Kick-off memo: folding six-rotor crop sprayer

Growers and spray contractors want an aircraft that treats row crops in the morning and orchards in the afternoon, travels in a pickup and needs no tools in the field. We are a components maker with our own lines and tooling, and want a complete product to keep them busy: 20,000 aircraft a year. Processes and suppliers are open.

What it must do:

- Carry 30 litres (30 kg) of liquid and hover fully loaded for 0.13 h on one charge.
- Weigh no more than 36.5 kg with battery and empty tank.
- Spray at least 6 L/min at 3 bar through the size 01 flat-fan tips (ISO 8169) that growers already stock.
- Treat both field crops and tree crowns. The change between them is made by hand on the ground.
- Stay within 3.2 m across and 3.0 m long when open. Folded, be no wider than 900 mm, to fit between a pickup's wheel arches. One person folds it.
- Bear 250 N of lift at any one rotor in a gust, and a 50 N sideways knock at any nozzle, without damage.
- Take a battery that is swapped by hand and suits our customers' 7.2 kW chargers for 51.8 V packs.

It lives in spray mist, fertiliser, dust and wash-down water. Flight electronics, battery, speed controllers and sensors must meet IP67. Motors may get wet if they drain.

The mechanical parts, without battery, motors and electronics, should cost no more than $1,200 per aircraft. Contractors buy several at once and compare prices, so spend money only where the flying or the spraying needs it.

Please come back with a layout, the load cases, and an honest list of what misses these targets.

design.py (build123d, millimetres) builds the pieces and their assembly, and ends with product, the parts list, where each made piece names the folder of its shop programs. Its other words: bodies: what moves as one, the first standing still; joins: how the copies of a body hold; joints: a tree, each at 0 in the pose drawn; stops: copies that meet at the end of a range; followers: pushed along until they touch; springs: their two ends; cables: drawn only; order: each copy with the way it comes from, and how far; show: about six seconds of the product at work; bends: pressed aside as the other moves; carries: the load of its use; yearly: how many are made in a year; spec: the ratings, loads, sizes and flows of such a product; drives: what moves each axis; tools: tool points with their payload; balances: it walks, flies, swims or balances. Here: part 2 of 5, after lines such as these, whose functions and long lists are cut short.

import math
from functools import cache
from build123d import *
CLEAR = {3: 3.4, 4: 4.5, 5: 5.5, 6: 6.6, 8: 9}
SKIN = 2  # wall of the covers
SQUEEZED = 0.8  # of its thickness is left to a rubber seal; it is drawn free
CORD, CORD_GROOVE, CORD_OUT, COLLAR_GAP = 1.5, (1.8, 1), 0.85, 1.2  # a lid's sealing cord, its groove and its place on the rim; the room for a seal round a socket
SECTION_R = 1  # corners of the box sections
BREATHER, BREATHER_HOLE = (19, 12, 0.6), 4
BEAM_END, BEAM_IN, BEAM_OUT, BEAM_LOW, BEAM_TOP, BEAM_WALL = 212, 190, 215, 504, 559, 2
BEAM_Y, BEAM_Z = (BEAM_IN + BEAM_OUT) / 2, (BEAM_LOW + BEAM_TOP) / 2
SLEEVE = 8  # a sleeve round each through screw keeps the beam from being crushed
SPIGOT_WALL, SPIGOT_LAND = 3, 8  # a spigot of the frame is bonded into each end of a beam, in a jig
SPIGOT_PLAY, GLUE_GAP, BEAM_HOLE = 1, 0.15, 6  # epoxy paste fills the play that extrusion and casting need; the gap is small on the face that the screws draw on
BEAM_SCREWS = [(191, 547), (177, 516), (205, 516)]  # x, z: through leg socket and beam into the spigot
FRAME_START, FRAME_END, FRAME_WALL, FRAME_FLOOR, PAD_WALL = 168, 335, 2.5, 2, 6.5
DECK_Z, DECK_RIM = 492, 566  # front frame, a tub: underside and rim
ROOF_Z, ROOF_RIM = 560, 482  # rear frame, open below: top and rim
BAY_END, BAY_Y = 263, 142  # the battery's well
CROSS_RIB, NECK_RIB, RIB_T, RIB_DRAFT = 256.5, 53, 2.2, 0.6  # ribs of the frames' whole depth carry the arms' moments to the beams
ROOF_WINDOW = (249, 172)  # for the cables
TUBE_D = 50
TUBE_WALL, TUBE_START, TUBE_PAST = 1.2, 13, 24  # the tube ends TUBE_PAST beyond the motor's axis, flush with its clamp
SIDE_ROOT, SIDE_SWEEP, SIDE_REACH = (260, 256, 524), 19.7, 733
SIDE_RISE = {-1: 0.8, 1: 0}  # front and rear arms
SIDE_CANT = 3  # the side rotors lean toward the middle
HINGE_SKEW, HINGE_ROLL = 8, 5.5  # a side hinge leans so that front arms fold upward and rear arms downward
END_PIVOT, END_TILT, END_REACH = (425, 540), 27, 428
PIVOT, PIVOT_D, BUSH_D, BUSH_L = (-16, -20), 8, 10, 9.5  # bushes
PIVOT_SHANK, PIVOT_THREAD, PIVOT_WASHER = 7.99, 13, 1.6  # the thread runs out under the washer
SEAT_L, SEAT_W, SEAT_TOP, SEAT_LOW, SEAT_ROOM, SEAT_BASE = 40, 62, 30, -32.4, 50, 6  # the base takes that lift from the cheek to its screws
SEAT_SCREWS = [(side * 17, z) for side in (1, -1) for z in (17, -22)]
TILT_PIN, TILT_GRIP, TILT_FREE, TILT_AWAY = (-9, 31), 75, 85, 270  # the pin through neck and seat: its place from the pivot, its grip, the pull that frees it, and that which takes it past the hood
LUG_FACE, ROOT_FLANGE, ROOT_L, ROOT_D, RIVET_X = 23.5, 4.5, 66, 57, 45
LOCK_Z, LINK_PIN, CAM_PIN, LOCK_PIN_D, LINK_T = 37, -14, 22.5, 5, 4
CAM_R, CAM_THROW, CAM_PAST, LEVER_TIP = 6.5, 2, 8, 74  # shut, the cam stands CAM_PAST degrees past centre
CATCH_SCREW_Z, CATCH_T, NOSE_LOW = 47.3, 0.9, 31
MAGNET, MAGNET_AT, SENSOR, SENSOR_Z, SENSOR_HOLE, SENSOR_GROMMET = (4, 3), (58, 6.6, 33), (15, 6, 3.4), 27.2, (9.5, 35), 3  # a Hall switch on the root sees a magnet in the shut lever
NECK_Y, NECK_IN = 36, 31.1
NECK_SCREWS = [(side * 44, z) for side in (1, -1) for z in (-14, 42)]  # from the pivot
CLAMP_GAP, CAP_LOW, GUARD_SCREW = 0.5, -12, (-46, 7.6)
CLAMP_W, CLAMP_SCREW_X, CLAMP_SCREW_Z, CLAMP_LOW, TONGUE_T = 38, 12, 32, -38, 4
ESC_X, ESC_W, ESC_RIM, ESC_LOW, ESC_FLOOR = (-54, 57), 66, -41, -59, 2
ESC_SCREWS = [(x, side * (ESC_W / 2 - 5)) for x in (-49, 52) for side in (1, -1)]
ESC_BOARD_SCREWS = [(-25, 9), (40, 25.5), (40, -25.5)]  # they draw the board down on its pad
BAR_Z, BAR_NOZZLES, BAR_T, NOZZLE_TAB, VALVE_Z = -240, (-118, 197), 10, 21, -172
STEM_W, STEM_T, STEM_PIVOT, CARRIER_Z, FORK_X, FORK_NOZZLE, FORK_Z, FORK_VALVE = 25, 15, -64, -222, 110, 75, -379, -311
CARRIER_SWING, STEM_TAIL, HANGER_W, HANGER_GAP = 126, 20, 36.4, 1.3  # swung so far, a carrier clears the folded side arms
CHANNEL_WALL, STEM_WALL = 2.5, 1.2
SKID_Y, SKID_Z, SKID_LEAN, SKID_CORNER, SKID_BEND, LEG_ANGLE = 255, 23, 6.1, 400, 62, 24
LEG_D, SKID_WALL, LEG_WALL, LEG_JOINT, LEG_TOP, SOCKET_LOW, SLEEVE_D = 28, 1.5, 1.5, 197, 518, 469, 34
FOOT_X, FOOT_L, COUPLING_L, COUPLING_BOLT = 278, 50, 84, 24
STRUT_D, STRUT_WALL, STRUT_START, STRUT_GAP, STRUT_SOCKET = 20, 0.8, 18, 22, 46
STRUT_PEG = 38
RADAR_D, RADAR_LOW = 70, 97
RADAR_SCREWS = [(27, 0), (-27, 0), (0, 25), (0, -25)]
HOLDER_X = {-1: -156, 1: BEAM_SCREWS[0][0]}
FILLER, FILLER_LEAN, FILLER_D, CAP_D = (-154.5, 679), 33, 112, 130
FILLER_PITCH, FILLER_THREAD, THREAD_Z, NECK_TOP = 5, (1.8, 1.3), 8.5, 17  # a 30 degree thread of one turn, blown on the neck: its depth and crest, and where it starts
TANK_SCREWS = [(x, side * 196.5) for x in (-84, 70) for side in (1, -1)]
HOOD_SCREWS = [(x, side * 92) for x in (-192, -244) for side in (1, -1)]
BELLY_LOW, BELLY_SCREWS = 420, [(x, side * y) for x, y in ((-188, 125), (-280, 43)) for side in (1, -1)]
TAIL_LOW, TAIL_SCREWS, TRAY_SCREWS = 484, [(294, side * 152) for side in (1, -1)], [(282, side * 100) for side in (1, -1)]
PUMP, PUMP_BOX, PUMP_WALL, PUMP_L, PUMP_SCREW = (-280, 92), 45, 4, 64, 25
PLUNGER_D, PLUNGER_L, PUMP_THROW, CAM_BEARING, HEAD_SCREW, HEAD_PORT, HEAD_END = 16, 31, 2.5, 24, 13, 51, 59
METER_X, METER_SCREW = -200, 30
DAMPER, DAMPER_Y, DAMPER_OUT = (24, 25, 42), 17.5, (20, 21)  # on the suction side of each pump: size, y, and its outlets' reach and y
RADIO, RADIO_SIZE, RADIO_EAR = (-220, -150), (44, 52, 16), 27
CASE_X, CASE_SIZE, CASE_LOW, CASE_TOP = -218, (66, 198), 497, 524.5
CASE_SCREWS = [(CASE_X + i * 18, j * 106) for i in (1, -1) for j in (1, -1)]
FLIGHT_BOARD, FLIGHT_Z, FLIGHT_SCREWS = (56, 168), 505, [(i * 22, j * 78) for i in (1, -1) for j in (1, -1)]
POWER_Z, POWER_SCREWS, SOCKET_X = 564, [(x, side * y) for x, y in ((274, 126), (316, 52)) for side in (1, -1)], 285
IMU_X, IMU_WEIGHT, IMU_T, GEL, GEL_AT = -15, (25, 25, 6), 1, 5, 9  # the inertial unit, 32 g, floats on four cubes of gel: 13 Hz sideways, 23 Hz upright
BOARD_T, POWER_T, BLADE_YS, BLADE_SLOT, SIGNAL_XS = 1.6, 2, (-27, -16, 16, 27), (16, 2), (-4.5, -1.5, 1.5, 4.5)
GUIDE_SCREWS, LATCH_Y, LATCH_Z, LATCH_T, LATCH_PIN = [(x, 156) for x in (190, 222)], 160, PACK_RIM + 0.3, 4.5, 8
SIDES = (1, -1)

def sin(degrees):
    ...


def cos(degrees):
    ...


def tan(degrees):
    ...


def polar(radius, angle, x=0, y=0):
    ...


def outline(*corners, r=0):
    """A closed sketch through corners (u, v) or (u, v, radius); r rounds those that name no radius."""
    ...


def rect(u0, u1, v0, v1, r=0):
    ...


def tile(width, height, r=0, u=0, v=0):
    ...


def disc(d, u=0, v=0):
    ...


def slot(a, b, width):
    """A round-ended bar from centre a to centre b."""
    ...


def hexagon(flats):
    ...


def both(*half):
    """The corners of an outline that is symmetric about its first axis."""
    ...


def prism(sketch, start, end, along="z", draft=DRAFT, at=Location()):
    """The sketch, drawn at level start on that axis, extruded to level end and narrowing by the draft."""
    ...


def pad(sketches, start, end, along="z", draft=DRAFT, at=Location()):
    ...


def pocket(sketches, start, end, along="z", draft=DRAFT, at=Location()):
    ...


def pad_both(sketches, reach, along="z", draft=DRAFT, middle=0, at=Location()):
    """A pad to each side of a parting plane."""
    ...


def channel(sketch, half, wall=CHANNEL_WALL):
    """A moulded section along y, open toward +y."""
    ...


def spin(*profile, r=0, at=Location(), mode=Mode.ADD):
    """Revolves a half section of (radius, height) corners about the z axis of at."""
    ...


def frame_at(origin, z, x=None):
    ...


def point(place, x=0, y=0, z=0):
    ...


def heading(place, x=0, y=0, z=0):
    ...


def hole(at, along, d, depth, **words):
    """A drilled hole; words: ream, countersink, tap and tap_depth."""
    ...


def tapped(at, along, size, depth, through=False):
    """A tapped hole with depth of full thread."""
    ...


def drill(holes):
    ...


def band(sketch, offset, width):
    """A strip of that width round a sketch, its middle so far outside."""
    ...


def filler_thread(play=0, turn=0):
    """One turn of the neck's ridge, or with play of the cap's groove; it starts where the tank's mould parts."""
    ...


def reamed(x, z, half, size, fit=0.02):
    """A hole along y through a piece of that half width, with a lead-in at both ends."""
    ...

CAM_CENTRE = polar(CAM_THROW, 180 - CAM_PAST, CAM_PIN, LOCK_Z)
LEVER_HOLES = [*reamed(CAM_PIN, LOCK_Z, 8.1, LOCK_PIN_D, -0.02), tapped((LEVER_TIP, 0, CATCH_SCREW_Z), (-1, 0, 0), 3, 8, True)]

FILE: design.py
def make_lever(drilled=True):
    middle = CAM_CENTRE[1]
    plan = outline(*both((10, 8.2), (30, 8.2, 6), (38, 10.5, 6), (LEVER_TIP + 1, 10.5)))
    with BuildPart() as lever:
        pad([disc(2 * CAM_R, *CAM_CENTRE), outline((CAM_CENTRE[0], 31), (CAM_PIN + 5, 31.5, 4), (44, 35.5, 6), (LEVER_TIP - 0.1, 36), (LEVER_TIP, middle), (LEVER_TIP - 0.2, 51, 1), (LEVER_TIP - 6.5, 51, 1.5), (LEVER_TIP - 8, 45.5, 2), (58, 45, 3), (CAM_PIN + 9, 46.5, 4), (CAM_CENTRE[0], middle + CAM_R - 0.4))], -11, 11, "y", 0)
        add(prism(plan, middle, 52).fuse(prism(plan, middle, 25)), mode=Mode.INTERSECT)
        pocket(rect(5, CAM_PIN + 8, -2.6, 2.6), 25, 50, draft=1)
        pocket(outline(*both((CAM_PIN + 6, 2.6), (39, 7.5, 1), (LEVER_TIP - 6.5, 7.5, 1))), 25, 42)
        pocket(rect(LEVER_TIP - 8, LEVER_TIP + 2, -2.6, 2.6), 25, 38, draft=1)  # lies on the link's nose
        seats = [(MAGNET_AT[0], side * MAGNET_AT[1]) for side in SIDES]
        pad([disc(7, x, y) for x, y in seats], 42.5, MAGNET_AT[2], draft=1)
        pocket([disc(MAGNET[0] + 0.25, x, y) for x, y in seats], MAGNET_AT[2], MAGNET_AT[2] + MAGNET[1])
        if drilled:
            drill(LEVER_HOLES)
    return lever.part


def make_catch():
    """Safety catch on the lever's tip: its barb snaps 1.4 mm under the link's nose."""
    barb, low = NOSE_LOW - 0.25, NOSE_LOW - 4
    with BuildPart() as catch:
        pad(rect(-8, 8, low, CATCH_SCREW_Z + 4, 2), LEVER_TIP, LEVER_TIP + CATCH_T, "x", 0)
        pad(outline((LEVER_TIP + 0.5, barb), (LEVER_TIP - 1.9, barb), (LEVER_TIP - 1.9, barb - 0.5), (LEVER_TIP + 0.5, low)), -2.5, 2.5, "y", 0)
        pad(rect(-6, 6, low, low + 1.3), LEVER_TIP + 0.5, LEVER_TIP + 3.8, "x", 0)
        pocket(disc(CLEAR[3], 0, CATCH_SCREW_Z), LEVER_TIP - 1, LEVER_TIP + 2, "x", 0)
    return catch.part


def tube_holes(reach, roll=0):
    """For the root's rivets, and for the two screws that pin the motor's saddle at its roll."""
    saddle_at = Rot(roll, 0, 0) * Pos(reach, 0, 0)
    return [*[hole((RIVET_X, side * 26, 0), (0, -side, 0), 4.1, 4) for side in SIDES], *[hole(point(saddle_at, GUARD_SCREW[0], side * 26, GUARD_SCREW[1]), heading(saddle_at, y=-side), 4.1, 6) for side in SIDES]]


def make_tube(reach, roll=0):
    with BuildPart() as tube:
        pad(disc(TUBE_D), TUBE_START, reach + TUBE_PAST, "x", 0)
        pocket(disc(TUBE_D - 2 * TUBE_WALL), 0, reach + TUBE_PAST, "x", 0)
        drill(tube_holes(reach, roll))
    return tube.part


def make_pivot_bolt(grip):
    """The shank is plain and ground through every bore; the thread lies under the nut."""
    head, high, key = BUTTON_HEADS[PIVOT_D]
    with BuildPart() as bolt:
        spin((0, high), (head / 2, high, 2.5), (head / 2, 0), (PIVOT_SHANK / 2, 0), (PIVOT_SHANK / 2, 1 - grip), (PIVOT_D / 2, 1 - grip), (PIVOT_D / 2, -grip - PIVOT_THREAD), (0, -grip - PIVOT_THREAD))
        pocket(hexagon(key), high, 1.2, draft=0)
    return bolt.part


HOSE_D, SUCTION_D, HOSE_DROP, STRETCH = 9, 10, 34, 0.975  # soft sleeves are made so much smaller than their tubes


def make_hose_clip():
    with BuildPart() as clip:
        pad_both([disc(TUBE_D + 4), disc(HOSE_D + 4.4, 0, -HOSE_DROP), tile(6, 6, 0, 0, -28)], 4, "x")
        pocket([disc(TUBE_D * STRETCH), disc(HOSE_D + 0.4, 0, -HOSE_DROP)], -5, 5, "x", 0)
    return clip.part


STEM_HOSE, STEM_CLIP_Z, STRUT_CLIPS, STRUT_CABLE = (-22, 15.5), -125, (135, 275), -14


def make_stem_clip():
    with BuildPart() as clip:
        pad_both([tile(STEM_W + 4, STEM_T + 4, 3), disc(HOSE_D + 4.4, *STEM_HOSE), slot((-12, 7), STEM_HOSE, 5)], 4)
        pocket([tile(STEM_W * STRETCH, STEM_T * STRETCH, SECTION_R), disc(HOSE_D + 0.4, *STEM_HOSE)], -5, 5, draft=0)
    return clip.part


def make_strut_clip():
    with BuildPart() as clip:
        pad_both([disc(STRUT_D + 3), disc(8, 0, STRUT_CABLE)], 4, "x")
        pocket([disc(STRUT_D * STRETCH), disc(4, 0, STRUT_CABLE)], -5, 5, "x", 0)
    return clip.part


CLAMP_HALF_HOLES = [tapped((-CLAMP_SCREW_X, 9, side * CLAMP_SCREW_Z), (0, -1, 0), 4, 8.5, True) for side in SIDES]
CLAMP_FACE = 8


def make_clamp_half(drilled=True):
    """Two of these, face to face, hold a tongue under the tube."""
    plan = rect(-CLAMP_W / 2, CLAMP_W / 2, CLAMP_LOW, 37, 4)
    with BuildPart() as clamp:
        pad(disc(TUBE_D + 4), -25, 25, "x", 0)
        pad([rect(0, 4.5, 24, 40), rect(0, 5.5, -40, -24)], -25, 25, "x", 0)
        add(prism(plan, CLAMP_GAP, 30, "y"), mode=Mode.INTERSECT)
        pad([disc(8.4, i * CLAMP_SCREW_X, j * CLAMP_SCREW_Z) for i in SIDES for j in SIDES], 3, CLAMP_FACE, "y")
        pad([tile(2.4, 14, 0, side * (CLAMP_W / 2 - 1.4), CLAMP_LOW + 7) for side in SIDES], TONGUE_T / 2, BAR_T, "y", 0.6)  # feet: a sideways knock bears on them, not on the tongue
        pocket(disc(TUBE_D), -30, 30, "x", 0)
        pocket(rect(-30, 30, -45, 0), -1, TONGUE_T / 2, "y", 0)
        pocket([tile(6.5, 28, 3, side * 8.5) for side in SIDES], 30, 15, "y")
        pocket([disc(CLEAR[4] + 0.4, CLAMP_SCREW_X, side * CLAMP_SCREW_Z) for side in SIDES], CLAMP_FACE, 0, "y")
        if drilled:
            drill(CLAMP_HALF_HOLES)
    return clamp.part


# ---------------------------------------------------------------- speed controller
TONGUE_TOP = -26.5
TONGUE_HOLES = [hole((side * CLAMP_SCREW_X, 3, -CLAMP_SCREW_Z), (0, -1, 0), CLEAR[4], 7) for side in SIDES]
ESC_PLAN = rect(*ESC_X, -ESC_W / 2, ESC_W / 2, 5)
ESC_PAD_T = 0.5
ESC_BOARD_Z = ESC_LOW + ESC_FLOOR + ESC_PAD_T * SQUEEZED
ESC_HOLES = [*[tapped((x, y, ESC_RIM), (0, 0, -1), 3, 7) for x, y in ESC_SCREWS], *[tapped((x, y, ESC_BOARD_Z), (0, 0, -1), 3, 4.8) for x, y in ESC_BOARD_SCREWS]]
ESC_SUMP, ESC_TAIL, ESC_BOSS = (17, 38, 2.6), 1.5, 6.4  # the socket's soldered tails stand in a sump, 1.5 clear of the metal
ESC_SOCKET, ESC_SLOT, ESC_SOCKET_X, ARM_PLUG_Z, ARM_PLUG_END = (16, 42), (9, 1.6), 30, -33.3, 50
ESC_LANES, ESC_OUT, VALVE_GROMMET, LAMP_PLUG, LAMP_LEAD = (-15, -9.5, -4, 2.5, 8, 14.5), (-42, -8), 6, (-42, 0), -50.2  # lanes: three phases, bus, plus and minus


def esc_room(inset=0):
    """The screws' corners are left standing."""
    (x0, x1), side, end, corner = ESC_X, ESC_W / 2 - 2 - inset, 2 + inset, 9.5 + inset
    return outline(*both((x0 + end, side - 8, 1.5), (x0 + corner, side - 8, 3), (x0 + corner, side, 1.5), (x1 - corner, side, 1.5), (x1 - corner, side - 8, 3), (x1 - end, side - 8, 1.5)))


def esc_board_plan():
    return esc_room(1) - tile(6, 4, 1, ESC_X[0] + 2.8)  # a notch for the lamp's lead


def make_esc_case(drilled=True):
    with BuildPart() as case:
        pad(ESC_PLAN, ESC_RIM, ESC_LOW)
        pocket(esc_room(), ESC_RIM, ESC_LOW + ESC_FLOOR)
        pad([tile(2, ESC_W - (25 if abs(x - ESC_BOARD_SCREWS[1][0]) == 5 else 6), 0, x) for x in range(20, 48, 5)], ESC_LOW + 0.5, ESC_LOW - 5, draft=2)  # fins
        pad(tile(ESC_SUMP[0] + 2 * ESC_FLOOR, ESC_SUMP[1] + 2 * ESC_FLOOR + 1, 0, ESC_SOCKET_X), ESC_LOW + 0.5, ESC_LOW - ESC_SUMP[2])
        pocket(tile(*ESC_SUMP[:2], 2, ESC_SOCKET_X), ESC_LOW + ESC_FLOOR, ESC_LOW + ESC_FLOOR - ESC_SUMP[2], draft=3)
        pad([disc(ESC_BOSS, x, y) for x, y in ESC_BOARD_SCREWS], ESC_BOARD_Z, ESC_LOW - 5.5)
        pad(tile(32, 40, 3, -4), ESC_LOW + 0.5, ESC_LOW - 2)
        pocket(disc(2.6, LAMP_LEAD), ESC_BOARD_Z, ESC_LOW - 1)
        if drilled:
            drill(ESC_HOLES)
    return case.part


def make_esc_lid(drilled=True):
    with BuildPart() as lid:
        pad(rect(ESC_X[0] - 1, ESC_X[1] + 1, -ESC_W / 2 - 1, ESC_W / 2 + 1, 6), ESC_RIM, CLAMP_LOW)
        pad(tile(CLAMP_W - 2, TONGUE_T), CLAMP_LOW, TONGUE_TOP, draft=0.5)
        pocket(band(esc_room(), CORD_OUT, CORD_GROOVE[0]), ESC_RIM, ESC_RIM + CORD_GROOVE[1], draft=0)
        pocket([*[disc(CLEAR[3], x, y) for x, y in ESC_SCREWS], window(ESC_SOCKET, ESC_SOCKET_X), disc(VALVE_GROMMET, *ESC_OUT)], ESC_RIM - 1, CLAMP_LOW + 1, draft=0)
        if drilled:
            drill(TONGUE_HOLES)
    return lid.part


def window(size, x=0, y=0):
    return tile(size[0] + 2 * COLLAR_GAP, size[1] + 2 * COLLAR_GAP, 3 + COLLAR_GAP, x, y)


def board(sketch, holes=(), thickness=BOARD_T, slots=()):
    with BuildPart() as bare:
        pad(sketch, 0, thickness, draft=0)
        if holes:
            pocket([disc(3.2, x, y) for x, y in holes], -1, 3, draft=0)
        if slots:
            pocket(slots, -1, 3, draft=0)
    return bare.part


def blade_slots(x):
    return [tile(*BLADE_SLOT, BLADE_SLOT[1] / 2, x, y) for y in BLADE_YS]


def esc_slots(play=0):
    length, width = ESC_SLOT[0] - play, ESC_SLOT[1] - play
    return [tile(length, width, width / 2, ESC_SOCKET_X, y) for y in ESC_LANES if y != ESC_LANES[3]]


def make_esc_board():
    return board(esc_board_plan(), ESC_BOARD_SCREWS, POWER_T, esc_slots())


def make_thermal_pad():
    """Drawn free; it is cut out round the sump and the bosses."""
    return board(esc_board_plan(), thickness=ESC_PAD_T, slots=[tile(ESC_SUMP[0] - 1, ESC_SUMP[1] - 1, 2, ESC_SOCKET_X), *[disc(ESC_BOSS + 0.6, x, y) for x, y in ESC_BOARD_SCREWS]])


# ---------------------------------------------------------------- spray gear
PILOT, NOZZLE_BOSS = 2.85, 12  # for 3.5 mm thread-forming screws


def tongue():
    for side in SIDES:
        pad(rect(-CLAMP_W / 2 + 1, CLAMP_W / 2 - 1, CLAMP_LOW - 1.5, TONGUE_TOP, 1), 0, side * TONGUE_T / 2, "y", 0)
    pocket([disc(CLEAR[4], side * CLAMP_SCREW_X, -CLAMP_SCREW_Z) for side in SIDES], -3, 3, "y", 0)


def nozzle_seat(x, z, way, half):
    """Opens a channel's end for a nozzle's tab, and stands a boss under the tab."""
    pocket(tile(12, 12.6, 0, x - way * 13, z), half, -TONGUE_T / 2, "y", 0.5)
    pad(disc(7.5, x - way * NOZZLE_TAB, z), 1 - half, -TONGUE_T / 2, "y")
    pad(disc(7.5, x - way * NOZZLE_TAB, z), 1 - half, -NOZZLE_BOSS, "y")
    pocket(disc(PILOT, x - way * NOZZLE_TAB, z), 0, -NOZZLE_BOSS - 1, "y", 0.5)


def valve_seat(z, half):
    pad(disc(7.5, 5, z), 1 - half, half, "y", 1)
    pocket(disc(PILOT, 5, z), half, CHANNEL_WALL - half, "y", 0.5)


def make_spray_bar(hand=1):
    """The inverted T under a side arm; hand 1 has its open side and valve toward +y."""
    inner, outer = BAR_NOZZLES[0] + 13, BAR_NOZZLES[1] - 13
    with BuildPart() as bar:
        channel(outline((-20, CLAMP_LOW), (-20, -50), (-13, -58), (-13, -214), (-26, BAR_Z + 12), (inner, BAR_Z + 9), (inner, BAR_Z - 9), (-20, BAR_Z - 13), (30, BAR_Z - 13), (outer, BAR_Z - 9), (outer, BAR_Z + 9), (26, BAR_Z + 12), (13, -214), (13, -58), (20, -50), (20, CLAMP_LOW)), BAR_T)
        tongue()
        pad([*[tile(23, 1.6, 0, 0, z) for z in range(-80, -215, -33)], *[tile(1.6, 18, 0, x, BAR_Z) for x in (-60, 50, 95, 140)]], 1 - BAR_T, 3, "y", 0.5)  # ribs
        for x, way in zip(BAR_NOZZLES, (-1, 1)):
            nozzle_seat(x, BAR_Z, way, BAR_T)
        valve_seat(VALVE_Z, BAR_T)
        if hand < 0:
            mirror(about=Plane.XZ, mode=Mode.REPLACE)
    return bar.part


HANGER_HOLES = [*TONGUE_HOLES, hole((-19, 0, STEM_PIVOT), (1, 0, 0), 5.1, 40)]


def make_hanger(drilled=True):
    """Clevis for a carrier's stem, which swings toward +y before its arm is folded. One lip stops it at both ends."""
    room, low, roof = STEM_W / 2 + HANGER_GAP, STEM_PIVOT - 9, STEM_PIVOT + STEM_TAIL + 1.7
    under_lip = prism(rect(-60, STEM_T / 2 + 0.03, -60, 60), -30, 30, "x", 0, Pos(0, 0, STEM_PIVOT) * Rot(CARRIER_SWING, 0, 0))
    with BuildPart() as hanger:
        pad(tile(HANGER_W, 23.5, 2), CLAMP_LOW, low, draft=0.5)
        pad(tile(CLAMP_W - 2, TONGUE_T), CLAMP_LOW, TONGUE_TOP, draft=0.5)
        pocket(rect(-room, room, -20, STEM_T / 2 + 0.28), low, roof, draft=0.5)
        add(prism(rect(-room, room, 0, 20), low, roof, draft=0.5) & under_lip, mode=Mode.SUBTRACT)
        if drilled:
            drill(HANGER_HOLES)
    return hanger.part


STEM_SCREWS = [(0, CARRIER_Z + 6), (0, CARRIER_Z - 6)]
STEM_ENDS = (STEM_PIVOT + STEM_TAIL, CARRIER_Z - 11)
STEM_HOLES = [hole((-14, 0, STEM_PIVOT), (1, 0, 0), 5.1, 29), *[hole((x, side * 9, z), (0, -side, 0), d, 4) for x, z in STEM_SCREWS for side, d in ((1, 7.5), (-1, 3.8))]]  # the screws' heads lie inside


def make_stem():
    with BuildPart() as stem:
        pad(tile(STEM_W, STEM_T, SECTION_R), *STEM_ENDS, draft=0)
        pocket(tile(STEM_W - 2 * STEM_WALL, STEM_T - 2 * STEM_WALL), *STEM_ENDS, draft=0)
        drill(STEM_HOLES)
    return stem.part


FORK_SCREWS = [(0, CARRIER_Z + 2), (0, CARRIER_Z - 8)]
CARRIER_T = STEM_T / 2 + 3


def make_carrier_beam():
    reach, floor = FORK_X + 19, -STEM_T / 2
    screws = [*STEM_SCREWS, *[(side * FORK_X, z) for side in SIDES for _, z in FORK_SCREWS]]
    with BuildPart() as beam:
        channel(outline((-reach, CARRIER_Z - 14), (-reach, CARRIER_Z + 11), (-30, CARRIER_Z + 14), (30, CARRIER_Z + 14), (reach, CARRIER_Z + 11), (reach, CARRIER_Z - 14), (FORK_X - 22, CARRIER_Z - 14), (FORK_X - 25, CARRIER_Z - 11),
                        (25, CARRIER_Z - 11), (22, CARRIER_Z - 15), (-22, CARRIER_Z - 15), (-25, CARRIER_Z - 11), (25 - FORK_X, CARRIER_Z - 11), (22 - FORK_X, CARRIER_Z - 14)), CARRIER_T, 3)
        pad([tile(2, 22, 0, x + side * 14, CARRIER_Z) for x in (-FORK_X, 0, FORK_X) for side in SIDES], floor - 1, 6, "y", 0.5)
        pocket([tile(STEM_W + 0.6, 14, 0, x, CARRIER_Z + dz) for x, dz in ((0, 13), (FORK_X, -13), (-FORK_X, -13))], CARRIER_T, floor, "y", 0.5)
        pad([disc(7.5, x, z) for x, z in screws], floor - 2, floor - 13, "y")
        pocket([disc(PILOT, x, z) for x, z in screws], floor + 1, floor - 14, "y", 0.5)
    return beam.part


def make_fork():
    end, half = FORK_NOZZLE - 13, STEM_T / 2
    side = [(12, CARRIER_Z + 8), (12, FORK_Z + 42), (25, FORK_Z + 26), (37, FORK_Z + 9), (end, FORK_Z + 9), (end, FORK_Z - 9), (28, FORK_Z - 9), (12, FORK_Z + 13)]
    with BuildPart() as fork:
        channel(outline(*side, *[(-x, z) for x, z in reversed(side)]), half)
        pad([tile(21, 1.6, 0, 0, z) for z in (-250, -280, -335)], 1 - half, 3, "y", 0.5)
        pocket([disc(3.8, x, z) for x, z in FORK_SCREWS], -half - 1, 0, "y", 0)
        for way in SIDES:
            nozzle_seat(way * FORK_NOZZLE, FORK_Z, way, half)
        valve_seat(FORK_VALVE, half)
    return fork.part


NOZZLE_D, NOZZLE_LOW, BARB_Z, BARB_END, LUG_Z, GASKET_T, TIP_FLANGE = 22, -20, 14, -21, -14.5, 2.4, (15, 2)  # the tip's flange is to ISO 8169
TIP_BODY = (12.2, 8)  # across its round and its flats, to ISO 8169


def make_nozzle_body():
    with BuildPart() as body:
        spin((0, BARB_Z + 4.5), (5, BARB_Z + 4.5, 3), (5, 6, 1), (NOZZLE_D / 2, 4, 2), (NOZZLE_D / 2, NOZZLE_LOW), (0, NOZZLE_LOW))
        spin((0, 0), (3.3, 0), (3.3, -BARB_END - 7), (3.7, -BARB_END - 6.5), (2.9, -BARB_END), (0, -BARB_END), at=frame_at((0, 0, BARB_Z), (-1, 0, 0)))  # for a hose of 6 mm bore
        pad_both(rect(-NOZZLE_TAB - 5, -9, -6, 4, 2), TONGUE_T / 2, "y", 0)
        pad_both(disc(3.6, 0, LUG_Z), 13.8, "y", 1)
        spin((0, NOZZLE_LOW), (5, NOZZLE_LOW), (4.8, 1.5, 1), (2.4, 2.5), (2.2, BARB_Z + 2), (0, BARB_Z + 2), mode=Mode.SUBTRACT)
        # leaves an inner tube, whose end presses the gasket on the tip's flange
        spin((6.6, NOZZLE_LOW), (NOZZLE_D / 2 + 1, NOZZLE_LOW), (NOZZLE_D / 2 + 1, NOZZLE_LOW + 0.8), (9.4, NOZZLE_LOW + 0.8), (9.2, 1.5, 0.8), (6.8, 1.5, 0.8), mode=Mode.SUBTRACT)
        pocket(disc(4, 0, BARB_Z), BARB_END, 0, "x", 0.6)
        pocket(disc(3.8, -NOZZLE_TAB, 0), -3, 3, "y", 0)
    return body.part


CAP_FLOOR = NOZZLE_LOW - GASKET_T - TIP_FLANGE[1]


def tip_section(play=0):
    return disc(TIP_BODY[0] + play) & tile(20, TIP_BODY[1] + play)


def bayonet_slot(side, reach):
    corners = ((-2, -2.4), (8.6, -2.4), (8.6, 5), (3.6, 5), (3.6, 1.4), (2.8, 1.1), (1.5, 1.1), (0.7, 1.6), (-2, 1.6))  # the lug snaps over a ramp
    return prism(outline(*[(side * x, LUG_Z + z) for x, z in corners]), side * 5, side * reach, "y", 0)


def make_nozzle_cap():
    """Bayonet cap; drawn shut, with the body's lugs at the ends of its slots."""
    top = LUG_Z + 5
    with BuildPart() as cap:
        spin((11.45, top), (14.2, top), (13.9, CAP_FLOOR - 1, 1.5), (9, CAP_FLOOR - 5, 1), (0, CAP_FLOOR - 5), (0, CAP_FLOOR), (11.2, CAP_FLOOR, 0.5))
        pocket(tip_section(0.2), CAP_FLOOR, CAP_FLOOR - 5, draft=-1)  # keys the tip, so that its fan lies along the bar
        add([Rot(0, 0, a) * prism(tile(4, 3, 1, 14.4), top, CAP_FLOOR, draft=2) for a in (-40, 0, 40, 140, 180, 220)])  # grips
        for side in SIDES:
            add(bayonet_slot(side, 18), mode=Mode.SUBTRACT)
    return cap.part


# ---------------------------------------------------------------- where the arms and legs stand
UP = Vector(0, 0, 1)


def side_arm(end, side):
    """Seat, skew and tube frame of a side arm; end is -1 at the front, side is the sign of y."""
    rise, climb = SIDE_RISE[end], -end
    along = Vector(end * sin(SIDE_SWEEP) * cos(rise), side * cos(SIDE_SWEEP) * cos(rise), sin(rise))
    inward = Vector(-end * cos(SIDE_SWEEP), side * sin(SIDE_SWEEP), 0)
    top = (UP - along * along.Z).normalized()
    swing = inward * cos(HINGE_ROLL) + top * climb * sin(HINGE_ROLL)
    pivot = top * cos(HINGE_ROLL) - inward * climb * sin(HINGE_ROLL)
    origin = Vector(end * SIDE_ROOT[0], side * SIDE_ROOT[1], SIDE_ROOT[2])
    seat = frame_at(origin, -swing, along * cos(HINGE_SKEW) - pivot * climb * sin(HINGE_SKEW))
    return seat, math.copysign(HINGE_SKEW, along.dot(Vector(heading(seat, y=1)))), frame_at(origin, top * cos(SIDE_CANT) + inward * sin(SIDE_CANT), along)


def neck_at(end):
    return Rot(0, 0, 90 - 90 * end) * Pos(END_PIVOT[0], 0, END_PIVOT[1])


def end_arm(end):
    seat = neck_at(end) * Rot(0, -END_TILT, 0) * Pos(-PIVOT[0], 0, -PIVOT[1])
    return seat, 0, seat


def skid_at(side):
    return Pos(0, side * SKID_Y, SKID_Z) * Rot(side * SKID_LEAN, 0, 0)


def leg_at(end, side):
    """z runs up the leg from the skid's corner."""
    return skid_at(side) * Pos(end * SKID_CORNER, 0, 0) * Rot(0, -end * LEG_ANGLE, 0)


def tube_roll(end, side):
    """From a side arm's rivets round to its motor."""
    seat, skew, tube = side_arm(end, side)
    _, y, z = heading((seat * Rot(0, 0, skew)).inverse() * tube, z=1)
    return math.degrees(math.atan2(-y, z))


STRUT_X, STRUT_Y, STRUT_Z = point(leg_at(1, 1), z=LEG_JOINT)
STRUT_REACH, STRUT_ANGLE = math.hypot(STRUT_X, STRUT_Y), math.degrees(math.atan2(STRUT_Y, STRUT_X))


def coupling_at(end, side):
    """z runs up the leg, and the strut leaves toward +x."""
    up, inward = Vector(heading(leg_at(end, side), z=1)), Vector(-end * STRUT_X, -side * STRUT_Y, 0)
    return frame_at((end * STRUT_X, side * STRUT_Y, STRUT_Z), up, inward - up * up.dot(inward))


STRUT_LEAN = Vector(heading(leg_at(1, 1), z=1)).get_angle(Vector(-STRUT_X, -STRUT_Y, 0))

# ---------------------------------------------------------------- frame
HOLDER_Z = BEAM_SCREWS[1][1]
HOLDER_SLEEVE = (HOLDER_X[-1], HOLDER_Z)


def beam_holes(side):
    across = [hole((x, side * 14, z - BEAM_Z), (0, -side, 0), BEAM_HOLE, 5) for x, z in [(end * x, z) for end in SIDES for x, z in BEAM_SCREWS]]
    across += [hole((HOLDER_SLEEVE[0], way * 14, HOLDER_SLEEVE[1] - BEAM_Z), (0, -way, 0), CLEAR[5] if way == side else SLEEVE + 0.1, 5) for way in SIDES]
    return across + [hole((x, y - side * BEAM_Y, way * 29), (0, 0, -way), CLEAR[5] if way > 0 else SLEEVE + 0.1, 5) for x, y in TANK_SCREWS if y * side > 0 for way in SIDES]


def make_beam(side=1):
    """The cables from the rear frame to the front run inside."""
    width, height = BEAM_OUT - BEAM_IN, BEAM_TOP - BEAM_LOW
    with BuildPart() as beam:
        pad(tile(width, height, SECTION_R), -BEAM_END, BEAM_END, "x", 0)
        pocket(tile(width - 2 * BEAM_WALL, height - 2 * BEAM_WALL), -BEAM_END, BEAM_END, "x", 0)
        drill(beam_holes(side))
    return beam.part


def frame_holes(end):
    holes = [hole((end * (FRAME_END + 1), 0, END_PIVOT[1] + 12), (-end, 0, 0), 25, 12), *[tapped((end * FRAME_END, y, END_PIVOT[1] + z), (-end, 0, 0), 5, 6.5, True) for y, z in NECK_SCREWS]]
    for side in SIDES:
        seat = side_arm(end, side)[0]
        holes += [hole(point(seat, 1 - SEAT_L), heading(seat, -1), 25, 8), *[tapped(point(seat, -SEAT_L, y, z), heading(seat, -1), 5, PAD_WALL, True) for y, z in SEAT_SCREWS]]
        holes += [tapped((end * x, side * (BEAM_OUT - BEAM_WALL), z), (0, -side, 0), 5, SPIGOT_LAND, True) for x, z in BEAM_SCREWS]
    if end < 0:
        return holes + [tapped((x, y, CASE_LOW), (0, 0, -1), 4, CASE_LOW - DECK_Z, True) for x, y in CASE_SCREWS + RADIO_SCREWS] + [tapped((x, y, DECK_Z), (0, 0, 1), 4, 7, True) for x, y in BELLY_SCREWS + METER_SCREWS]
    return holes + [tapped((x, y, POWER_Z), (0, 0, -1), 3, 7) for x, y in POWER_SCREWS] + [tapped((x, side * y, ROOF_Z), (0, 0, -1), 4, 7, True) for x, y in GUIDE_SCREWS for side in SIDES] + [tapped((x, y, ROOF_Z - 7), (0, 0, 1), 4, 7, True) for x, y in TRAY_SCREWS]


METER_SCREWS = [(METER_X + 14, side * METER_SCREW) for side in SIDES]
DAMPER_SCREWS = [(PUMP[0] + i * 6, side * DAMPER_Y) for i in SIDES for side in SIDES]
RADIO_SCREWS = [(RADIO[0] + side * RADIO_EAR, RADIO[1]) for side in SIDES]


def frame_shell(end, inset, rim, floor):
    """The outside of an end frame, or with inset the room in it."""
    w, front = inset, [(FRAME_START + inset, 0)] if end < 0 else [(BAY_END + inset, 0), (BAY_END + inset, BAY_Y + inset, 8 + inset), (FRAME_START + inset, BAY_Y + inset, 4)]
    plan = [*front[1:], (FRAME_START + w, 176 - w, 4), (BEAM_END + 2 + 2 * w, 185 - w, 2 + 2 * w), (BEAM_END + 2 + 2 * w, 250), (296 - w, 225 - w), (301 - w, 180, 12), (332 - w, 62, 12)]
    shell = prism(outline(*both(*[(end * c[0], *c[1:]) for c in plan])), rim, floor, draft=1)
    for side in SIDES:
        shell = shell.split(Plane(side_arm(end, side)[0] * Pos(-SEAT_L - PAD_WALL * bool(inset), 0, 0) * Rot(0, 90, 0)), Keep.BOTTOM)
    return shell


def rib(a, b, floor, *edge):
    """A rib from a to b in the plan, that grows from the floor to its free edge: corners (distance from a, z)."""
    a, run = Vector(a), Vector(b) - Vector(a)
    far = max((z for _, z in edge), key=lambda z: abs(z - floor))
    slab = prism(rect(-1, run.length + 1, -RIB_T / 2, RIB_T / 2), far, floor, draft=-RIB_DRAFT)
    return Pos(a) * Rot(0, 0, math.degrees(math.atan2(run.Y, run.X))) * (slab & prism(outline((-9, floor), (run.length + 9, floor), *[(min(s, run.length + 9), z) for s, z in reversed(edge)]), -9, 9, "y", 0))


def spigot_room(end, side):
    """The cables' way through a spigot; the screws are tapped into the two lands."""
    inner, outer, low, top = BEAM_IN + BEAM_WALL + SPIGOT_WALL + SPIGOT_PLAY / 2, BEAM_OUT - BEAM_WALL, BEAM_LOW + BEAM_WALL + SPIGOT_WALL, BEAM_TOP - BEAM_WALL - SPIGOT_WALL
    under, over = BEAM_SCREWS[1][1] + 4.5, BEAM_SCREWS[0][1] - 4.5
    corners = ((inner, low), (outer - SPIGOT_LAND, low), (outer - SPIGOT_LAND, under), (outer - SPIGOT_WALL, under), (outer - SPIGOT_WALL, over), (outer - SPIGOT_LAND, over), (outer - SPIGOT_LAND, top), (inner, top))
    return prism(outline(*[(side * y, z) for y, z in corners], r=2), end * FRAME_START, end * (BEAM_END + 14), "x", 0.6)


def make_frame(end, drilled=True):
    # The front frame is a tub for the electronics; the rear one is open below, with a well for the battery
    rim, floor = (DECK_RIM, DECK_Z) if end < 0 else (ROOF_RIM, ROOF_Z)
    inside, pad_top = floor - end * FRAME_FLOOR, END_PIVOT[1] + 51
    width, height, gap = BEAM_OUT - BEAM_IN, BEAM_TOP - BEAM_LOW, 2 * BEAM_WALL + SPIGOT_PLAY
    with BuildPart() as frame:
        add(frame_shell(end, 0, rim, floor))
        pad(rect(-NECK_RIB - 2, NECK_RIB + 2, END_PIVOT[1] - 23, pad_top, 5), end * 328.2, end * FRAME_END, "x")  # for the neck
        add(frame_shell(end, FRAME_WALL, rim, inside), mode=Mode.SUBTRACT)
        foot = rim if end < 0 else floor
        pocket(outline((end * 320, foot), (end * (329.5 if end < 0 else 328.2), foot), (end * 330, 600), (end * 320, 600)), -NECK_RIB - 3, NECK_RIB + 3, "y", 0)
        for side in SIDES:
            pad(tile(width, height, 2, side * BEAM_Y, BEAM_Z), end * BEAM_END, end * (BEAM_END + 4), "x", -3)  # the beam stops on this shoulder
            pad(tile(width - gap, height - gap, 1, side * (BEAM_Y + SPIGOT_PLAY / 2 - GLUE_GAP), BEAM_Z), end * BEAM_END, end * FRAME_START, "x", 0.5)
            chamfer(frame.faces(Select.LAST).sort_by(Axis.X)[-1 if end < 0 else 0].edges(), 0.5)
        ribs = []
        for side in SIDES:
            if end < 0:
                ribs += [rib((-CROSS_RIB, 0), (-CROSS_RIB, side * 125), inside - 1, (-9, rim), (999, rim)), rib((-CROSS_RIB, side * 125), (-268, side * 215), inside - 1, (-9, rim), (999, rim)),
                         rib((-331.5, side * NECK_RIB), (-CROSS_RIB, side * NECK_RIB), inside - 1, (-9, pad_top - 4), (6, pad_top - 4), (70, rim), (999, rim))]
            else:
                ribs += [rib((BAY_END + 1, side * (BAY_Y - 8)), (268, side * 215), inside + 1, (-9, rim), (999, rim)),
                         rib((331.5, side * NECK_RIB), (BAY_END + 1, side * NECK_RIB), inside + 1, (-9, rim), (12, rim), (60, rim + 34), (999, rim + 34))]
        room = frame_shell(end, 1, rim - end * 30, floor)
        add([r & (room if end > 0 else room + prism(tile(10, 120, 0, -328), rim, pad_top, draft=0)) for r in ribs])
        add([spigot_room(end, side) for side in SIDES], mode=Mode.SUBTRACT)
        if end < 0:
            pad(rect(-FRAME_START - FRAME_WALL, -FRAME_START, -150, 150), rim, 594, draft=0.8)  # closes the hood
            pad(rect(-FRAME_START - FRAME_WALL, -FRAME_START, -42, 42), rim, 614, draft=0.5)
            pad([disc(9, x, y) for x, y in CASE_SCREWS + METER_SCREWS + RADIO_SCREWS], inside - 1, CASE_LOW)
            pad([disc(9, x, y) for x, y in BELLY_SCREWS], inside - 1, floor + 7)
            pocket([*[disc(30, PUMP[0], side * PUMP[1]) for side in SIDES], *[disc(CLEAR[4], PUMP[0], side * PUMP[1] + s * PUMP_SCREW) for side in SIDES for s in SIDES],
                    *[disc(CLEAR[4], x, y) for x, y in DAMPER_SCREWS], tile(18, 30, 8, -310), disc(16, -205, 155), tile(36, 130, 8, -216)], inside + 0.5, floor - 1, draft=0)
        else:
            pad([disc(8, x, y) for x, y in POWER_SCREWS], floor - 1, POWER_Z)
            pad([*[disc(9, x, side * y) for x, y in GUIDE_SCREWS for side in SIDES], *[disc(9, x, y) for x, y in TRAY_SCREWS + POWER_SCREWS]], inside + 1, floor - 7)
            pocket([*[disc(4, x, y) for x, y in TAIL_SCREWS], *[tile(20, 30, 4, ROOF_WINDOW[0], side * ROOF_WINDOW[1]) for side in SIDES], *[tile(16, 24, 4, 305, side * 84) for side in SIDES]], inside - 0.5, floor + 1, draft=0)
        if drilled:
            drill(frame_holes(end))
    return frame.part


NECK_BACK = FRAME_END - END_PIVOT[0]
NECK_HOLES = [*[hole((NECK_BACK - 1, y, z), (1, 0, 0), CLEAR[5], 7) for y, z in NECK_SCREWS], *reamed(0, 0, NECK_Y, PIVOT_D), *reamed(*TILT_PIN, TILT_GRIP / 2, PIVOT_D, 0.03)]


def neck_room():
    """The room between the cheeks, less the ribs on which the seat's back stops, level and tilted; and the way for the cables."""
    half = NECK_IN + 0.75
    room = outline((-half, -24.4), (half, -24.4), (half, 43.2), (half - 8.4, 52.9), (8.4 - half, 52.9), (-half, 43.2))
    stops = [prism(tile(9, 3.4, 0, side * NECK_IN, z), NECK_BACK, 0, "x", 0.5) & prism(tile(200, 200), -SEAT_L - PIVOT[0], -200, "x", 0, Rot(0, -tilt, 0)) for tilt, z in ((0, -12), (END_TILT, 24)) for side in SIDES]
    return prism(room, 60, NECK_BACK + 4, "x", 0.5).fuse(prism(rect(-half, half, -60, -10), 60, -33, "x", 0.5), prism(disc(30, 0, 12), NECK_BACK + 5, NECK_BACK, "x")).cut(*stops)


def make_neck(drilled=True):
    """Carries a nose or tail seat between its cheeks; the origin is on the pivot."""
    with BuildPart() as neck:
        pad_both(outline((NECK_BACK + 2, -27), (NECK_BACK + 2, 55), (-47, 55, 1), (-44, 43, 3), (-1, 43, 6), (24, 2, 16), (15, -20, 12), (-20, -21, 10), (-32, -27, 4)), NECK_Y, "y", 1)
        add(prism(outline((-NECK_Y - 1, -30), (NECK_Y + 1, -30), (NECK_Y + 1, 42), (NECK_Y - 13, 57), (13 - NECK_Y, 57), (-NECK_Y - 1, 42)), -100, 30, "x", 0), mode=Mode.INTERSECT)
        add(prism(rect(-51, 51, -21, 49, 6), NECK_BACK, NECK_BACK + 5, "x", 0) & Compound([prism(rect(NECK_BACK - 2, NECK_BACK + 5, -21, 49), 0, side * 52, "y", 1) for side in SIDES]))
        add(neck_room(), mode=Mode.SUBTRACT)
        for side in SIDES:
            # the rosette round the pivot
            pad([slot(polar(9.5, a), polar(15, a), 2.4) for a in range(0, 360, 45)], side * (NECK_Y - 1), side * (NECK_Y + 2), "y", 3)
            spin((14.2, -1), (16.8, -1), (16.5, 2), (14.5, 2), at=frame_at((0, side * NECK_Y, 0), (0, side, 0)))
            pad(disc(17, *TILT_PIN), side * (NECK_Y - 1), side * TILT_GRIP / 2, "y", 3)
        if drilled:
            drill(NECK_HOLES)
    return neck.part


HOLDER_CRADLE, HOLDER_T = {-1: (102.5, 29), 1: (94, 42)}, 5  # from the screw, and out from the foot
BUMPER = (39, -32)  # from the cradle's back and middle: it keeps a front arm from swinging out


def holder_holes(end):
    z, back = HOLDER_CRADLE[end]
    return [hole((0, HOLDER_T + 1, 0), (0, -1, 0), CLEAR[5], HOLDER_T + 3), *[hole((0, back + BUMPER[0], z + BUMPER[1] + 1), (0, 0, -1), 4, 7)] * (end > 0)]


def make_holder(end, drilled=True):
    """Cradle for a folded side arm: at the front it hangs, at the rear it stands. Its foot lies on y = 0, with the screw at the origin."""
    z, back = HOLDER_CRADLE[end]
    strap = [(0, -10), (HOLDER_T, -10), (HOLDER_T, z - 62, 8), (back + 5.5, z - 26), (back + 2, z - 22.3), (0, z - 60, 10)]
    lip = [(back, z + 29, 22), (back + 30, z + 32, 1), (back + 30, z + 36, 1), (back - 4, z + 33, 25)] if end < 0 else [(back, z + 12, 14), (back + 6, z + 29, 1), (back + 2.5, z + 31, 1), (back - 4, z + 13, 18)]
    reach = back + BUMPER[0] + (7 if end > 0 else -3)
    cradle = [(reach, z + BUMPER[1] - 4, 1), (reach, z + BUMPER[1], 1), (back, z + BUMPER[1], 22), *lip, (back - 4, z + BUMPER[1] - 4, 26)]
    with BuildPart() as holder:
        pad_both([outline(*[(c[0], end * c[1], *c[2:]) for c in corners]) for corners in (strap, cradle)], 10, "x", 1)
        if drilled:
            drill(holder_holes(end))
    return holder.part


SOCKET_PLATE = 6


def socket_bore(end):
    return leg_at(end, 1) * prism(disc(LEG_D + 1.1), SOCKET_LOW, LEG_TOP, draft=0.5).fuse(prism(disc(LEG_D - 2.4), LEG_TOP, 546, draft=0.5))  # the leg stops on the step


def socket_holes(end):
    return [hole((end * x, BEAM_OUT + SOCKET_PLATE, z), (0, -1, 0), CLEAR[5], SOCKET_PLATE + 0.5) for x, z in BEAM_SCREWS]


def make_leg_socket(end=1, drilled=True):
    """For the legs at (end, +y); turned round, it serves the opposite corner."""
    leg, x = leg_at(end, 1), BEAM_SCREWS[0][0]
    with BuildPart() as socket:
        pad(disc(SLEEVE_D), SOCKET_LOW, 545, draft=0, at=leg)
        pad(rect(-16, 16, 500, 560, 4), 0, SLEEVE_D / 2, "y", 6, leg)  # ties the sleeve to the plate
        pocket(outline((100, BEAM_LOW), (BEAM_OUT, BEAM_LOW), (BEAM_OUT, BEAM_LOW + 6), (300, BEAM_LOW - 10), (300, 600), (100, 600)), -400, 400, "x", 0)
        pad(outline(*[(end * (x + u), z, r) for u, z, r in ((-22, BEAM_LOW, 2), (22, BEAM_LOW, 2), (22, 526, 8), (7, 555, 6), (-7, 555, 6), (-22, 526, 8))]), BEAM_OUT, BEAM_OUT + SOCKET_PLATE, "y", 8)
        add(socket_bore(end), mode=Mode.SUBTRACT)
        if drilled:
            drill(socket_holes(end))
    return socket.part


# ---------------------------------------------------------------- landing gear and radar
def pipe(d, wall, start, end):
    pad(disc(d), start, end, draft=0)
    pocket(disc(d - 2 * wall), start, end, draft=0)


LEG_HOLE = hole((0, LEG_D / 2 + 1, COUPLING_BOLT), (0, -1, 0), 5.2, LEG_D + 3)


def make_leg():
    with BuildPart() as leg:
        pipe(LEG_D, LEG_WALL, 0, LEG_TOP - LEG_JOINT)  # it stands on the skid's end
        drill([LEG_HOLE])
    return leg.part


STRUT_HOLE = hole((STRUT_D / 2 + 1, 0, STRUT_PEG), (-1, 0, 0), 4, STRUT_D + 3)


def make_strut():
    with BuildPart() as strut:
        pipe(STRUT_D, STRUT_WALL, STRUT_START, STRUT_REACH - STRUT_GAP)
        drill([STRUT_HOLE])
    return strut.part


SKID_TANGENT = SKID_BEND / tan((90 - LEG_ANGLE) / 2)


def skid_holes():
    """The bolts through the couplings, on the skid of the +y side."""
    local = [skid_at(1).inverse() * coupling_at(end, 1) for end in SIDES]
    return [hole(point(c, 0, 16, -COUPLING_BOLT), heading(c, y=-1), 5.2, 33) for c in local]


def make_skid():
    tip = (SKID_CORNER - LEG_JOINT * sin(LEG_ANGLE), 0, LEG_JOINT * cos(LEG_ANGLE))
    with BuildPart() as skid:
        with BuildLine() as path:
            FilletPolyline((-tip[0], 0, tip[2]), (-SKID_CORNER, 0, 0), (SKID_CORNER, 0, 0), tip, radius=SKID_BEND)
        sweep(Plane(path.line @ 0, z_dir=path.line % 0).location * (disc(LEG_D) - disc(LEG_D - 2 * SKID_WALL)), path.line)
        drill(skid_holes())
    return skid.part


def make_foot():
    with BuildPart() as foot:
        spin((LEG_D / 2 * STRETCH, -FOOT_L / 2), (SKID_Z, -FOOT_L / 2, 3), (SKID_Z, FOOT_L / 2, 3), (LEG_D / 2 * STRETCH, FOOT_L / 2))
    return foot.part


STRUT_SOCKET_AT = Rot(0, STRUT_LEAN, 0)
COUPLING_HOLES = [hole((0, 0, COUPLING_L / 2 + 1), (0, 0, -1), LEG_D + 0.25, COUPLING_L + 2), hole(point(STRUT_SOCKET_AT, z=STRUT_SOCKET + 1), heading(STRUT_SOCKET_AT, z=-1), STRUT_D + 0.25, STRUT_SOCKET + 1 - STRUT_GAP),
                  *[hole((0, 18, side * COUPLING_BOLT), (0, -1, 0), 5.2, 37) for side in SIDES]]


def make_coupling(drilled=True):
    half = COUPLING_L / 2
    with BuildPart() as coupling:
        spin((0, -half), (SLEEVE_D / 2 - 0.7, -half), (SLEEVE_D / 2 - 0.7, half), (0, half))
        spin((0, 0), (12.3, 0), (12.3, STRUT_SOCKET - 9), (14, STRUT_SOCKET - 8), (14, STRUT_SOCKET), (0, STRUT_SOCKET), at=STRUT_SOCKET_AT)
        pad_both([disc(11, 0, side * COUPLING_BOLT) for side in SIDES], 17, "y")
        spin((0, -half), (LEG_D / 2 - 0.2, -half), (LEG_D / 2 - 0.9, 0), (LEG_D / 2 - 0.2, half), (0, half), mode=Mode.SUBTRACT)
        pocket(disc(STRUT_D - 2), STRUT_SOCKET, STRUT_GAP + 0.5, draft=0, at=STRUT_SOCKET_AT)
        if drilled:
            drill(COUPLING_HOLES)
    return coupling.part


BRACKET_T, BRACKET_REACH = 3.5, 46
STRUT_WAYS = (STRUT_ANGLE, 180 - STRUT_ANGLE, 180 + STRUT_ANGLE, -STRUT_ANGLE)


def make_radar_bracket():
    """Two of these close round the four struts; a peg enters each."""
    with BuildPart() as bracket:
        for a in STRUT_WAYS[:2]:
            add(prism(disc(STRUT_D + 5), -60, 60, "x", 0, Rot(0, 0, a)) & prism(tile(2 * BRACKET_REACH, 40), 0, 20, at=Rot(0, 0, a)))
        pad(disc(RADAR_D), 0, BRACKET_T)
        for a in STRUT_WAYS[:2]:
            pocket(disc(STRUT_D), -60, 60, "x", 0, Rot(0, 0, a))
        pad([disc(3.9, *polar(STRUT_PEG, a)) for a in STRUT_WAYS], STRUT_D / 2 + 0.5, STRUT_D / 2 - 2.5)
        pocket([*[disc(3.8, x, y) for x, y in RADAR_SCREWS], disc(9)], -1, 20, draft=0)
    return bracket.part


RADAR_LID, SCAN_TOP, RADOME_LOW = -14, -20, RADAR_LOW - round(STRUT_Z)  # from the struts' height
SCAN_SCREW, RADAR_GROMMET = 13, 7


def make_radar_lid():
    with BuildPart() as lid:
        pad(disc(RADAR_D), RADAR_LID - 2.5, RADAR_LID)
        spin((RADAR_D / 2 - 2.15, RADAR_LID - 2), (RADAR_D / 2 - 2.3, RADAR_LID - 6.5), (RADAR_D / 2 - 3.8, RADAR_LID - 6.5), (RADAR_D / 2 - 4, RADAR_LID - 2))
        pad([disc(7.5, x, y) for x, y in RADAR_SCREWS], RADAR_LID - 1, -BRACKET_T)
        pocket([disc(PILOT, x, y) for x, y in RADAR_SCREWS], -BRACKET_T, RADAR_LID - 0.5, draft=0.5)
        pad([disc(35) - disc(31.6), *[disc(7, 0, side * SCAN_SCREW) for side in SIDES]], RADAR_LID - 2, SCAN_TOP)  # the motor stands clear of the grommet
        pocket([disc(RADAR_GROMMET), *[disc(CLEAR[3], 0, side * SCAN_SCREW) for side in SIDES]], RADAR_LID + 1, SCAN_TOP - 1, draft=0)
    return lid.part


RADOME_HOLES = [hole((0, 0, RADOME_LOW), (0, 0, 1), BREATHER_HOLE, SKIN + 2)]


def make_radome(drilled=True):
    top, low = RADAR_LID - 2.5, RADOME_LOW
    with BuildPart() as radome:
        spin((0, low), (RADAR_D / 2 - 1.2, low, 6), (RADAR_D / 2, top), (RADAR_D / 2 - SKIN, top), (RADAR_D / 2 - 1.2 - SKIN, low + SKIN, 4), (0, low + SKIN))
        if drilled:
            drill(RADOME_HOLES)
    return radome.part


# ---------------------------------------------------------------- filler
CAP_MOUTH, CAP_PLAY, CAP_RELIEF, SEAL_D, SEAL_T, VENT_Z = 6, 0.3, 3.15, 113, 2, 22
CAP_BORE, CAP_ROOT = FILLER_D / 2 + CAP_PLAY, FILLER_D / 2 + FILLER_THREAD[0] + CAP_PLAY


def make_filler_cap(threaded=True):
    seat = NECK_TOP + SEAL_T
    with BuildPart() as cap:
        spin((0, CAP_MOUTH), (CAP_D / 2 - 4, CAP_MOUTH), (CAP_D / 2 - 4.5, 22, 3), (34, 24), (31, 27), (16, 28), (14, 24.5), (0, 24.5))
        with PolarLocations(0, 4, 25):
            add(prism(tile(29, 3.8, 1.2, CAP_D / 2 - 12), CAP_MOUTH, 28))  # wings
        spin((0, CAP_MOUTH), (CAP_BORE + 0.1, CAP_MOUTH), (CAP_BORE - 0.05, seat), (52.5, seat), (51.5, seat + 0.8), (32.5, 21.5), (29.5, 24.5), (17.5, 25.3), (15.5, VENT_Z), (0, VENT_Z), mode=Mode.SUBTRACT)
        pocket([disc(3), *[disc(2.5, *polar(5, a)) for a in range(0, 360, 90)]], VENT_Z - 1, 26, draft=0)  # 8 litres of air a minute pass the vent valve
        if threaded:
            for turn in (-1, 0, 1):
                add(filler_thread(CAP_PLAY, turn) & prism(disc(CAP_D), 0, NECK_TOP - 1, draft=0), mode=Mode.SUBTRACT)
            pocket(disc(2 * CAP_ROOT + 0.2), NECK_TOP - CAP_RELIEF, NECK_TOP, draft=0)
    return cap.part


# ---------------------------------------------------------------- pumps: z along the shaft, from the deck's underside
PUMP_Z = -PUMP_BOX / 2
PUMP_HOLES = [hole((0, 0, 1), (0, 0, -1), 30, PUMP_WALL + 2), *[tapped((0, side * PUMP_SCREW, 0), (0, 0, -1), 4, PUMP_WALL, True) for side in SIDES],
              hole((PUMP_BOX / 2 + 1, 0, PUMP_Z), (-1, 0, 0), PLUNGER_D + 1, PUMP_BOX + 3),
              *[tapped((way * PUMP_BOX / 2, way * side * HEAD_SCREW, PUMP_Z + side * HEAD_SCREW), (-way, 0, 0), 4, PUMP_WALL, True) for way in SIDES for side in SIDES]]


def make_crankcase():
    with BuildPart() as case:
        pad(tile(PUMP_BOX, PUMP_BOX, SECTION_R, 0, PUMP_Z), -PUMP_L / 2, PUMP_L / 2, "y", 0)
        pocket(tile(PUMP_BOX - 2 * PUMP_WALL, PUMP_BOX - 2 * PUMP_WALL, 0, 0, PUMP_Z), -PUMP_L / 2, PUMP_L / 2, "y", 0)
        drill(PUMP_HOLES)
    return case.part


HEAD_FACE, HEAD_FLANGE, PORT_FACE, SEAL_ROOM = PUMP_BOX / 2, 3.8, 24.5, (19.2, 2.6)
PORT_THREAD = 16
HEAD_HOLES = [hole((HEAD_FACE, 0, 0), (1, 0, 0), PLUNGER_D - 0.25, 24, ream=PLUNGER_D + 0.03),  # the plunger runs wet in this bore
              *[tapped((HEAD_PORT, side * PORT_FACE, 0), (0, -side, 0), 8, PORT_THREAD + 2.2, True) for side in SIDES]]


def head_bore():
    section = outline((0, HEAD_FACE), (SEAL_ROOM[0] / 2, HEAD_FACE), (SEAL_ROOM[0] / 2, HEAD_FACE + SEAL_ROOM[1]), (7.75, HEAD_FACE + SEAL_ROOM[1]), (7.5, HEAD_END - 3), (0, HEAD_END - 3))
    return frame_at((0, 0, 0), (1, 0, 0)) * Solid.revolve(Plane.XZ.location * section, 360, Axis.Z)


def make_pump_head(drilled=True):
    ear = HEAD_SCREW + 6.5
    with BuildPart() as head:
        spin((0, HEAD_FACE), (12.5, HEAD_FACE), (12.5, HEAD_FACE + 5), (11.2, HEAD_FACE + 7), (11, HEAD_END, 3), (0, HEAD_END), at=frame_at((0, 0, 0), (1, 0, 0)))
        pad(outline((ear, ear, 5), (-13, 13, 12), (-ear, -ear, 5), (13, -13, 12)), HEAD_FACE + HEAD_FLANGE, HEAD_FACE, "x")
        pad(disc(14.4, HEAD_PORT), -PORT_FACE, PORT_FACE, "y", 0)
        add(head_bore(), mode=Mode.SUBTRACT)
        for side in SIDES:
            pocket(disc(6.6, HEAD_PORT), side * PORT_FACE, side * 5, "y", 1)
            pocket(disc(4.3, side * HEAD_SCREW, side * HEAD_SCREW), HEAD_FACE, HEAD_FACE + HEAD_FLANGE, "x")
        if drilled:
            drill(HEAD_HOLES)
    return head.part


PLUNGER_BORE, PLUNGER_FLOOR, PLUNGER_PLAY = 11, 13, 0.03


def make_plunger():
    r = (PLUNGER_D - PLUNGER_PLAY) / 2
    with BuildPart() as plunger:
        spin((0, 0), (r - 0.5, 0), (r, 0.5), (r, PLUNGER_L - 1), (r - 0.5, PLUNGER_L), (PLUNGER_BORE / 2, PLUNGER_L), (PLUNGER_BORE / 2, PLUNGER_FLOOR), (0, PLUNGER_FLOOR))
    return plunger.part


SPRING_D, SPRING_WIRE, SPRING_FREE, SPRING_L = 10, 1.1, 46, HEAD_END - 3 - CAM_BEARING / 2 - PLUNGER_FLOOR


def make_plunger_spring():
    with BuildPart() as spring:
        pipe(SPRING_D, SPRING_WIRE, 0, SPRING_L)
    return spring.part


PUMP_SHAFT, SHAFT_FLAT, ECCENTRIC = 8, 3, (15, 5, 17.5, 6)  # the bearing's seat and the collar above it: diameter, height
SET_SCREW_Z = ECCENTRIC[1] + ECCENTRIC[3] / 2
ECCENTRIC_HOLES = [hole((0, -PUMP_THROW, ECCENTRIC[1] + ECCENTRIC[3]), (0, 0, -1), 7.8, 14, ream=PUMP_SHAFT + 0.02), tapped((0, ECCENTRIC[2] / 2, SET_SCREW_Z), (0, -1, 0), 3, 7.2, True)]


def make_eccentric():
    d, h, collar, high = ECCENTRIC
    with BuildPart() as eccentric:
        spin((0, 0), (d / 2 - 0.3, 0), (d / 2 + 0.005, 0.3), (d / 2 + 0.005, h), (collar / 2, h), (collar / 2, h + high), (0, h + high))
        drill(ECCENTRIC_HOLES)
    return eccentric.part


# ---------------------------------------------------------------- avionics
CASE_HOLES = [*[tapped((x - CASE_X, y, CASE_TOP), (0, 0, -1), 4, 8) for x, y in HOOD_SCREWS], *[tapped((x, y, FLIGHT_Z), (0, 0, -1), 3, 5.5) for x, y in FLIGHT_SCREWS]]
PLUGS, PLUG_SIZE = [(0, side * 46) for side in SIDES], (22, 50)
PLUG_PITCH, PLUG_ROWS, PLUG_SCREW = 4, (9, 8, 8, 9), 21  # the sockets' pins, and the two screws that hold each on the board
PLUG_SCREWS = [(x, y + side * PLUG_SCREW) for x, y in PLUGS for side in SIDES]
CASE_FLOOR, LID_T = CASE_LOW + 1.6, 2.5
COAX, COAX_D, COAX_PLUGS = [(-14, side * 82) for side in SIDES], 6.35, {1: (24, 69), -1: (14, -69)}  # SMA jacks in the lid, and the U.FL sockets that their leads end on
IMU_Z, IMU_PLUG, IMU_SOCKET = FLIGHT_Z + BOARD_T + GEL + IMU_WEIGHT[2], 8, (5, -15)
GELS = [(IMU_X + i * GEL_AT, j * GEL_AT) for i in SIDES for j in SIDES]


def case_room():
    length, width = CASE_SIZE
    return outline(*both((2 - length / 2, 87, 1.5), (-21.5, 87, 3), (-21.5, width / 2 - 2, 1.5), (21.5, width / 2 - 2, 1.5), (21.5, 87, 3), (length / 2 - 2, 87, 1.5)))
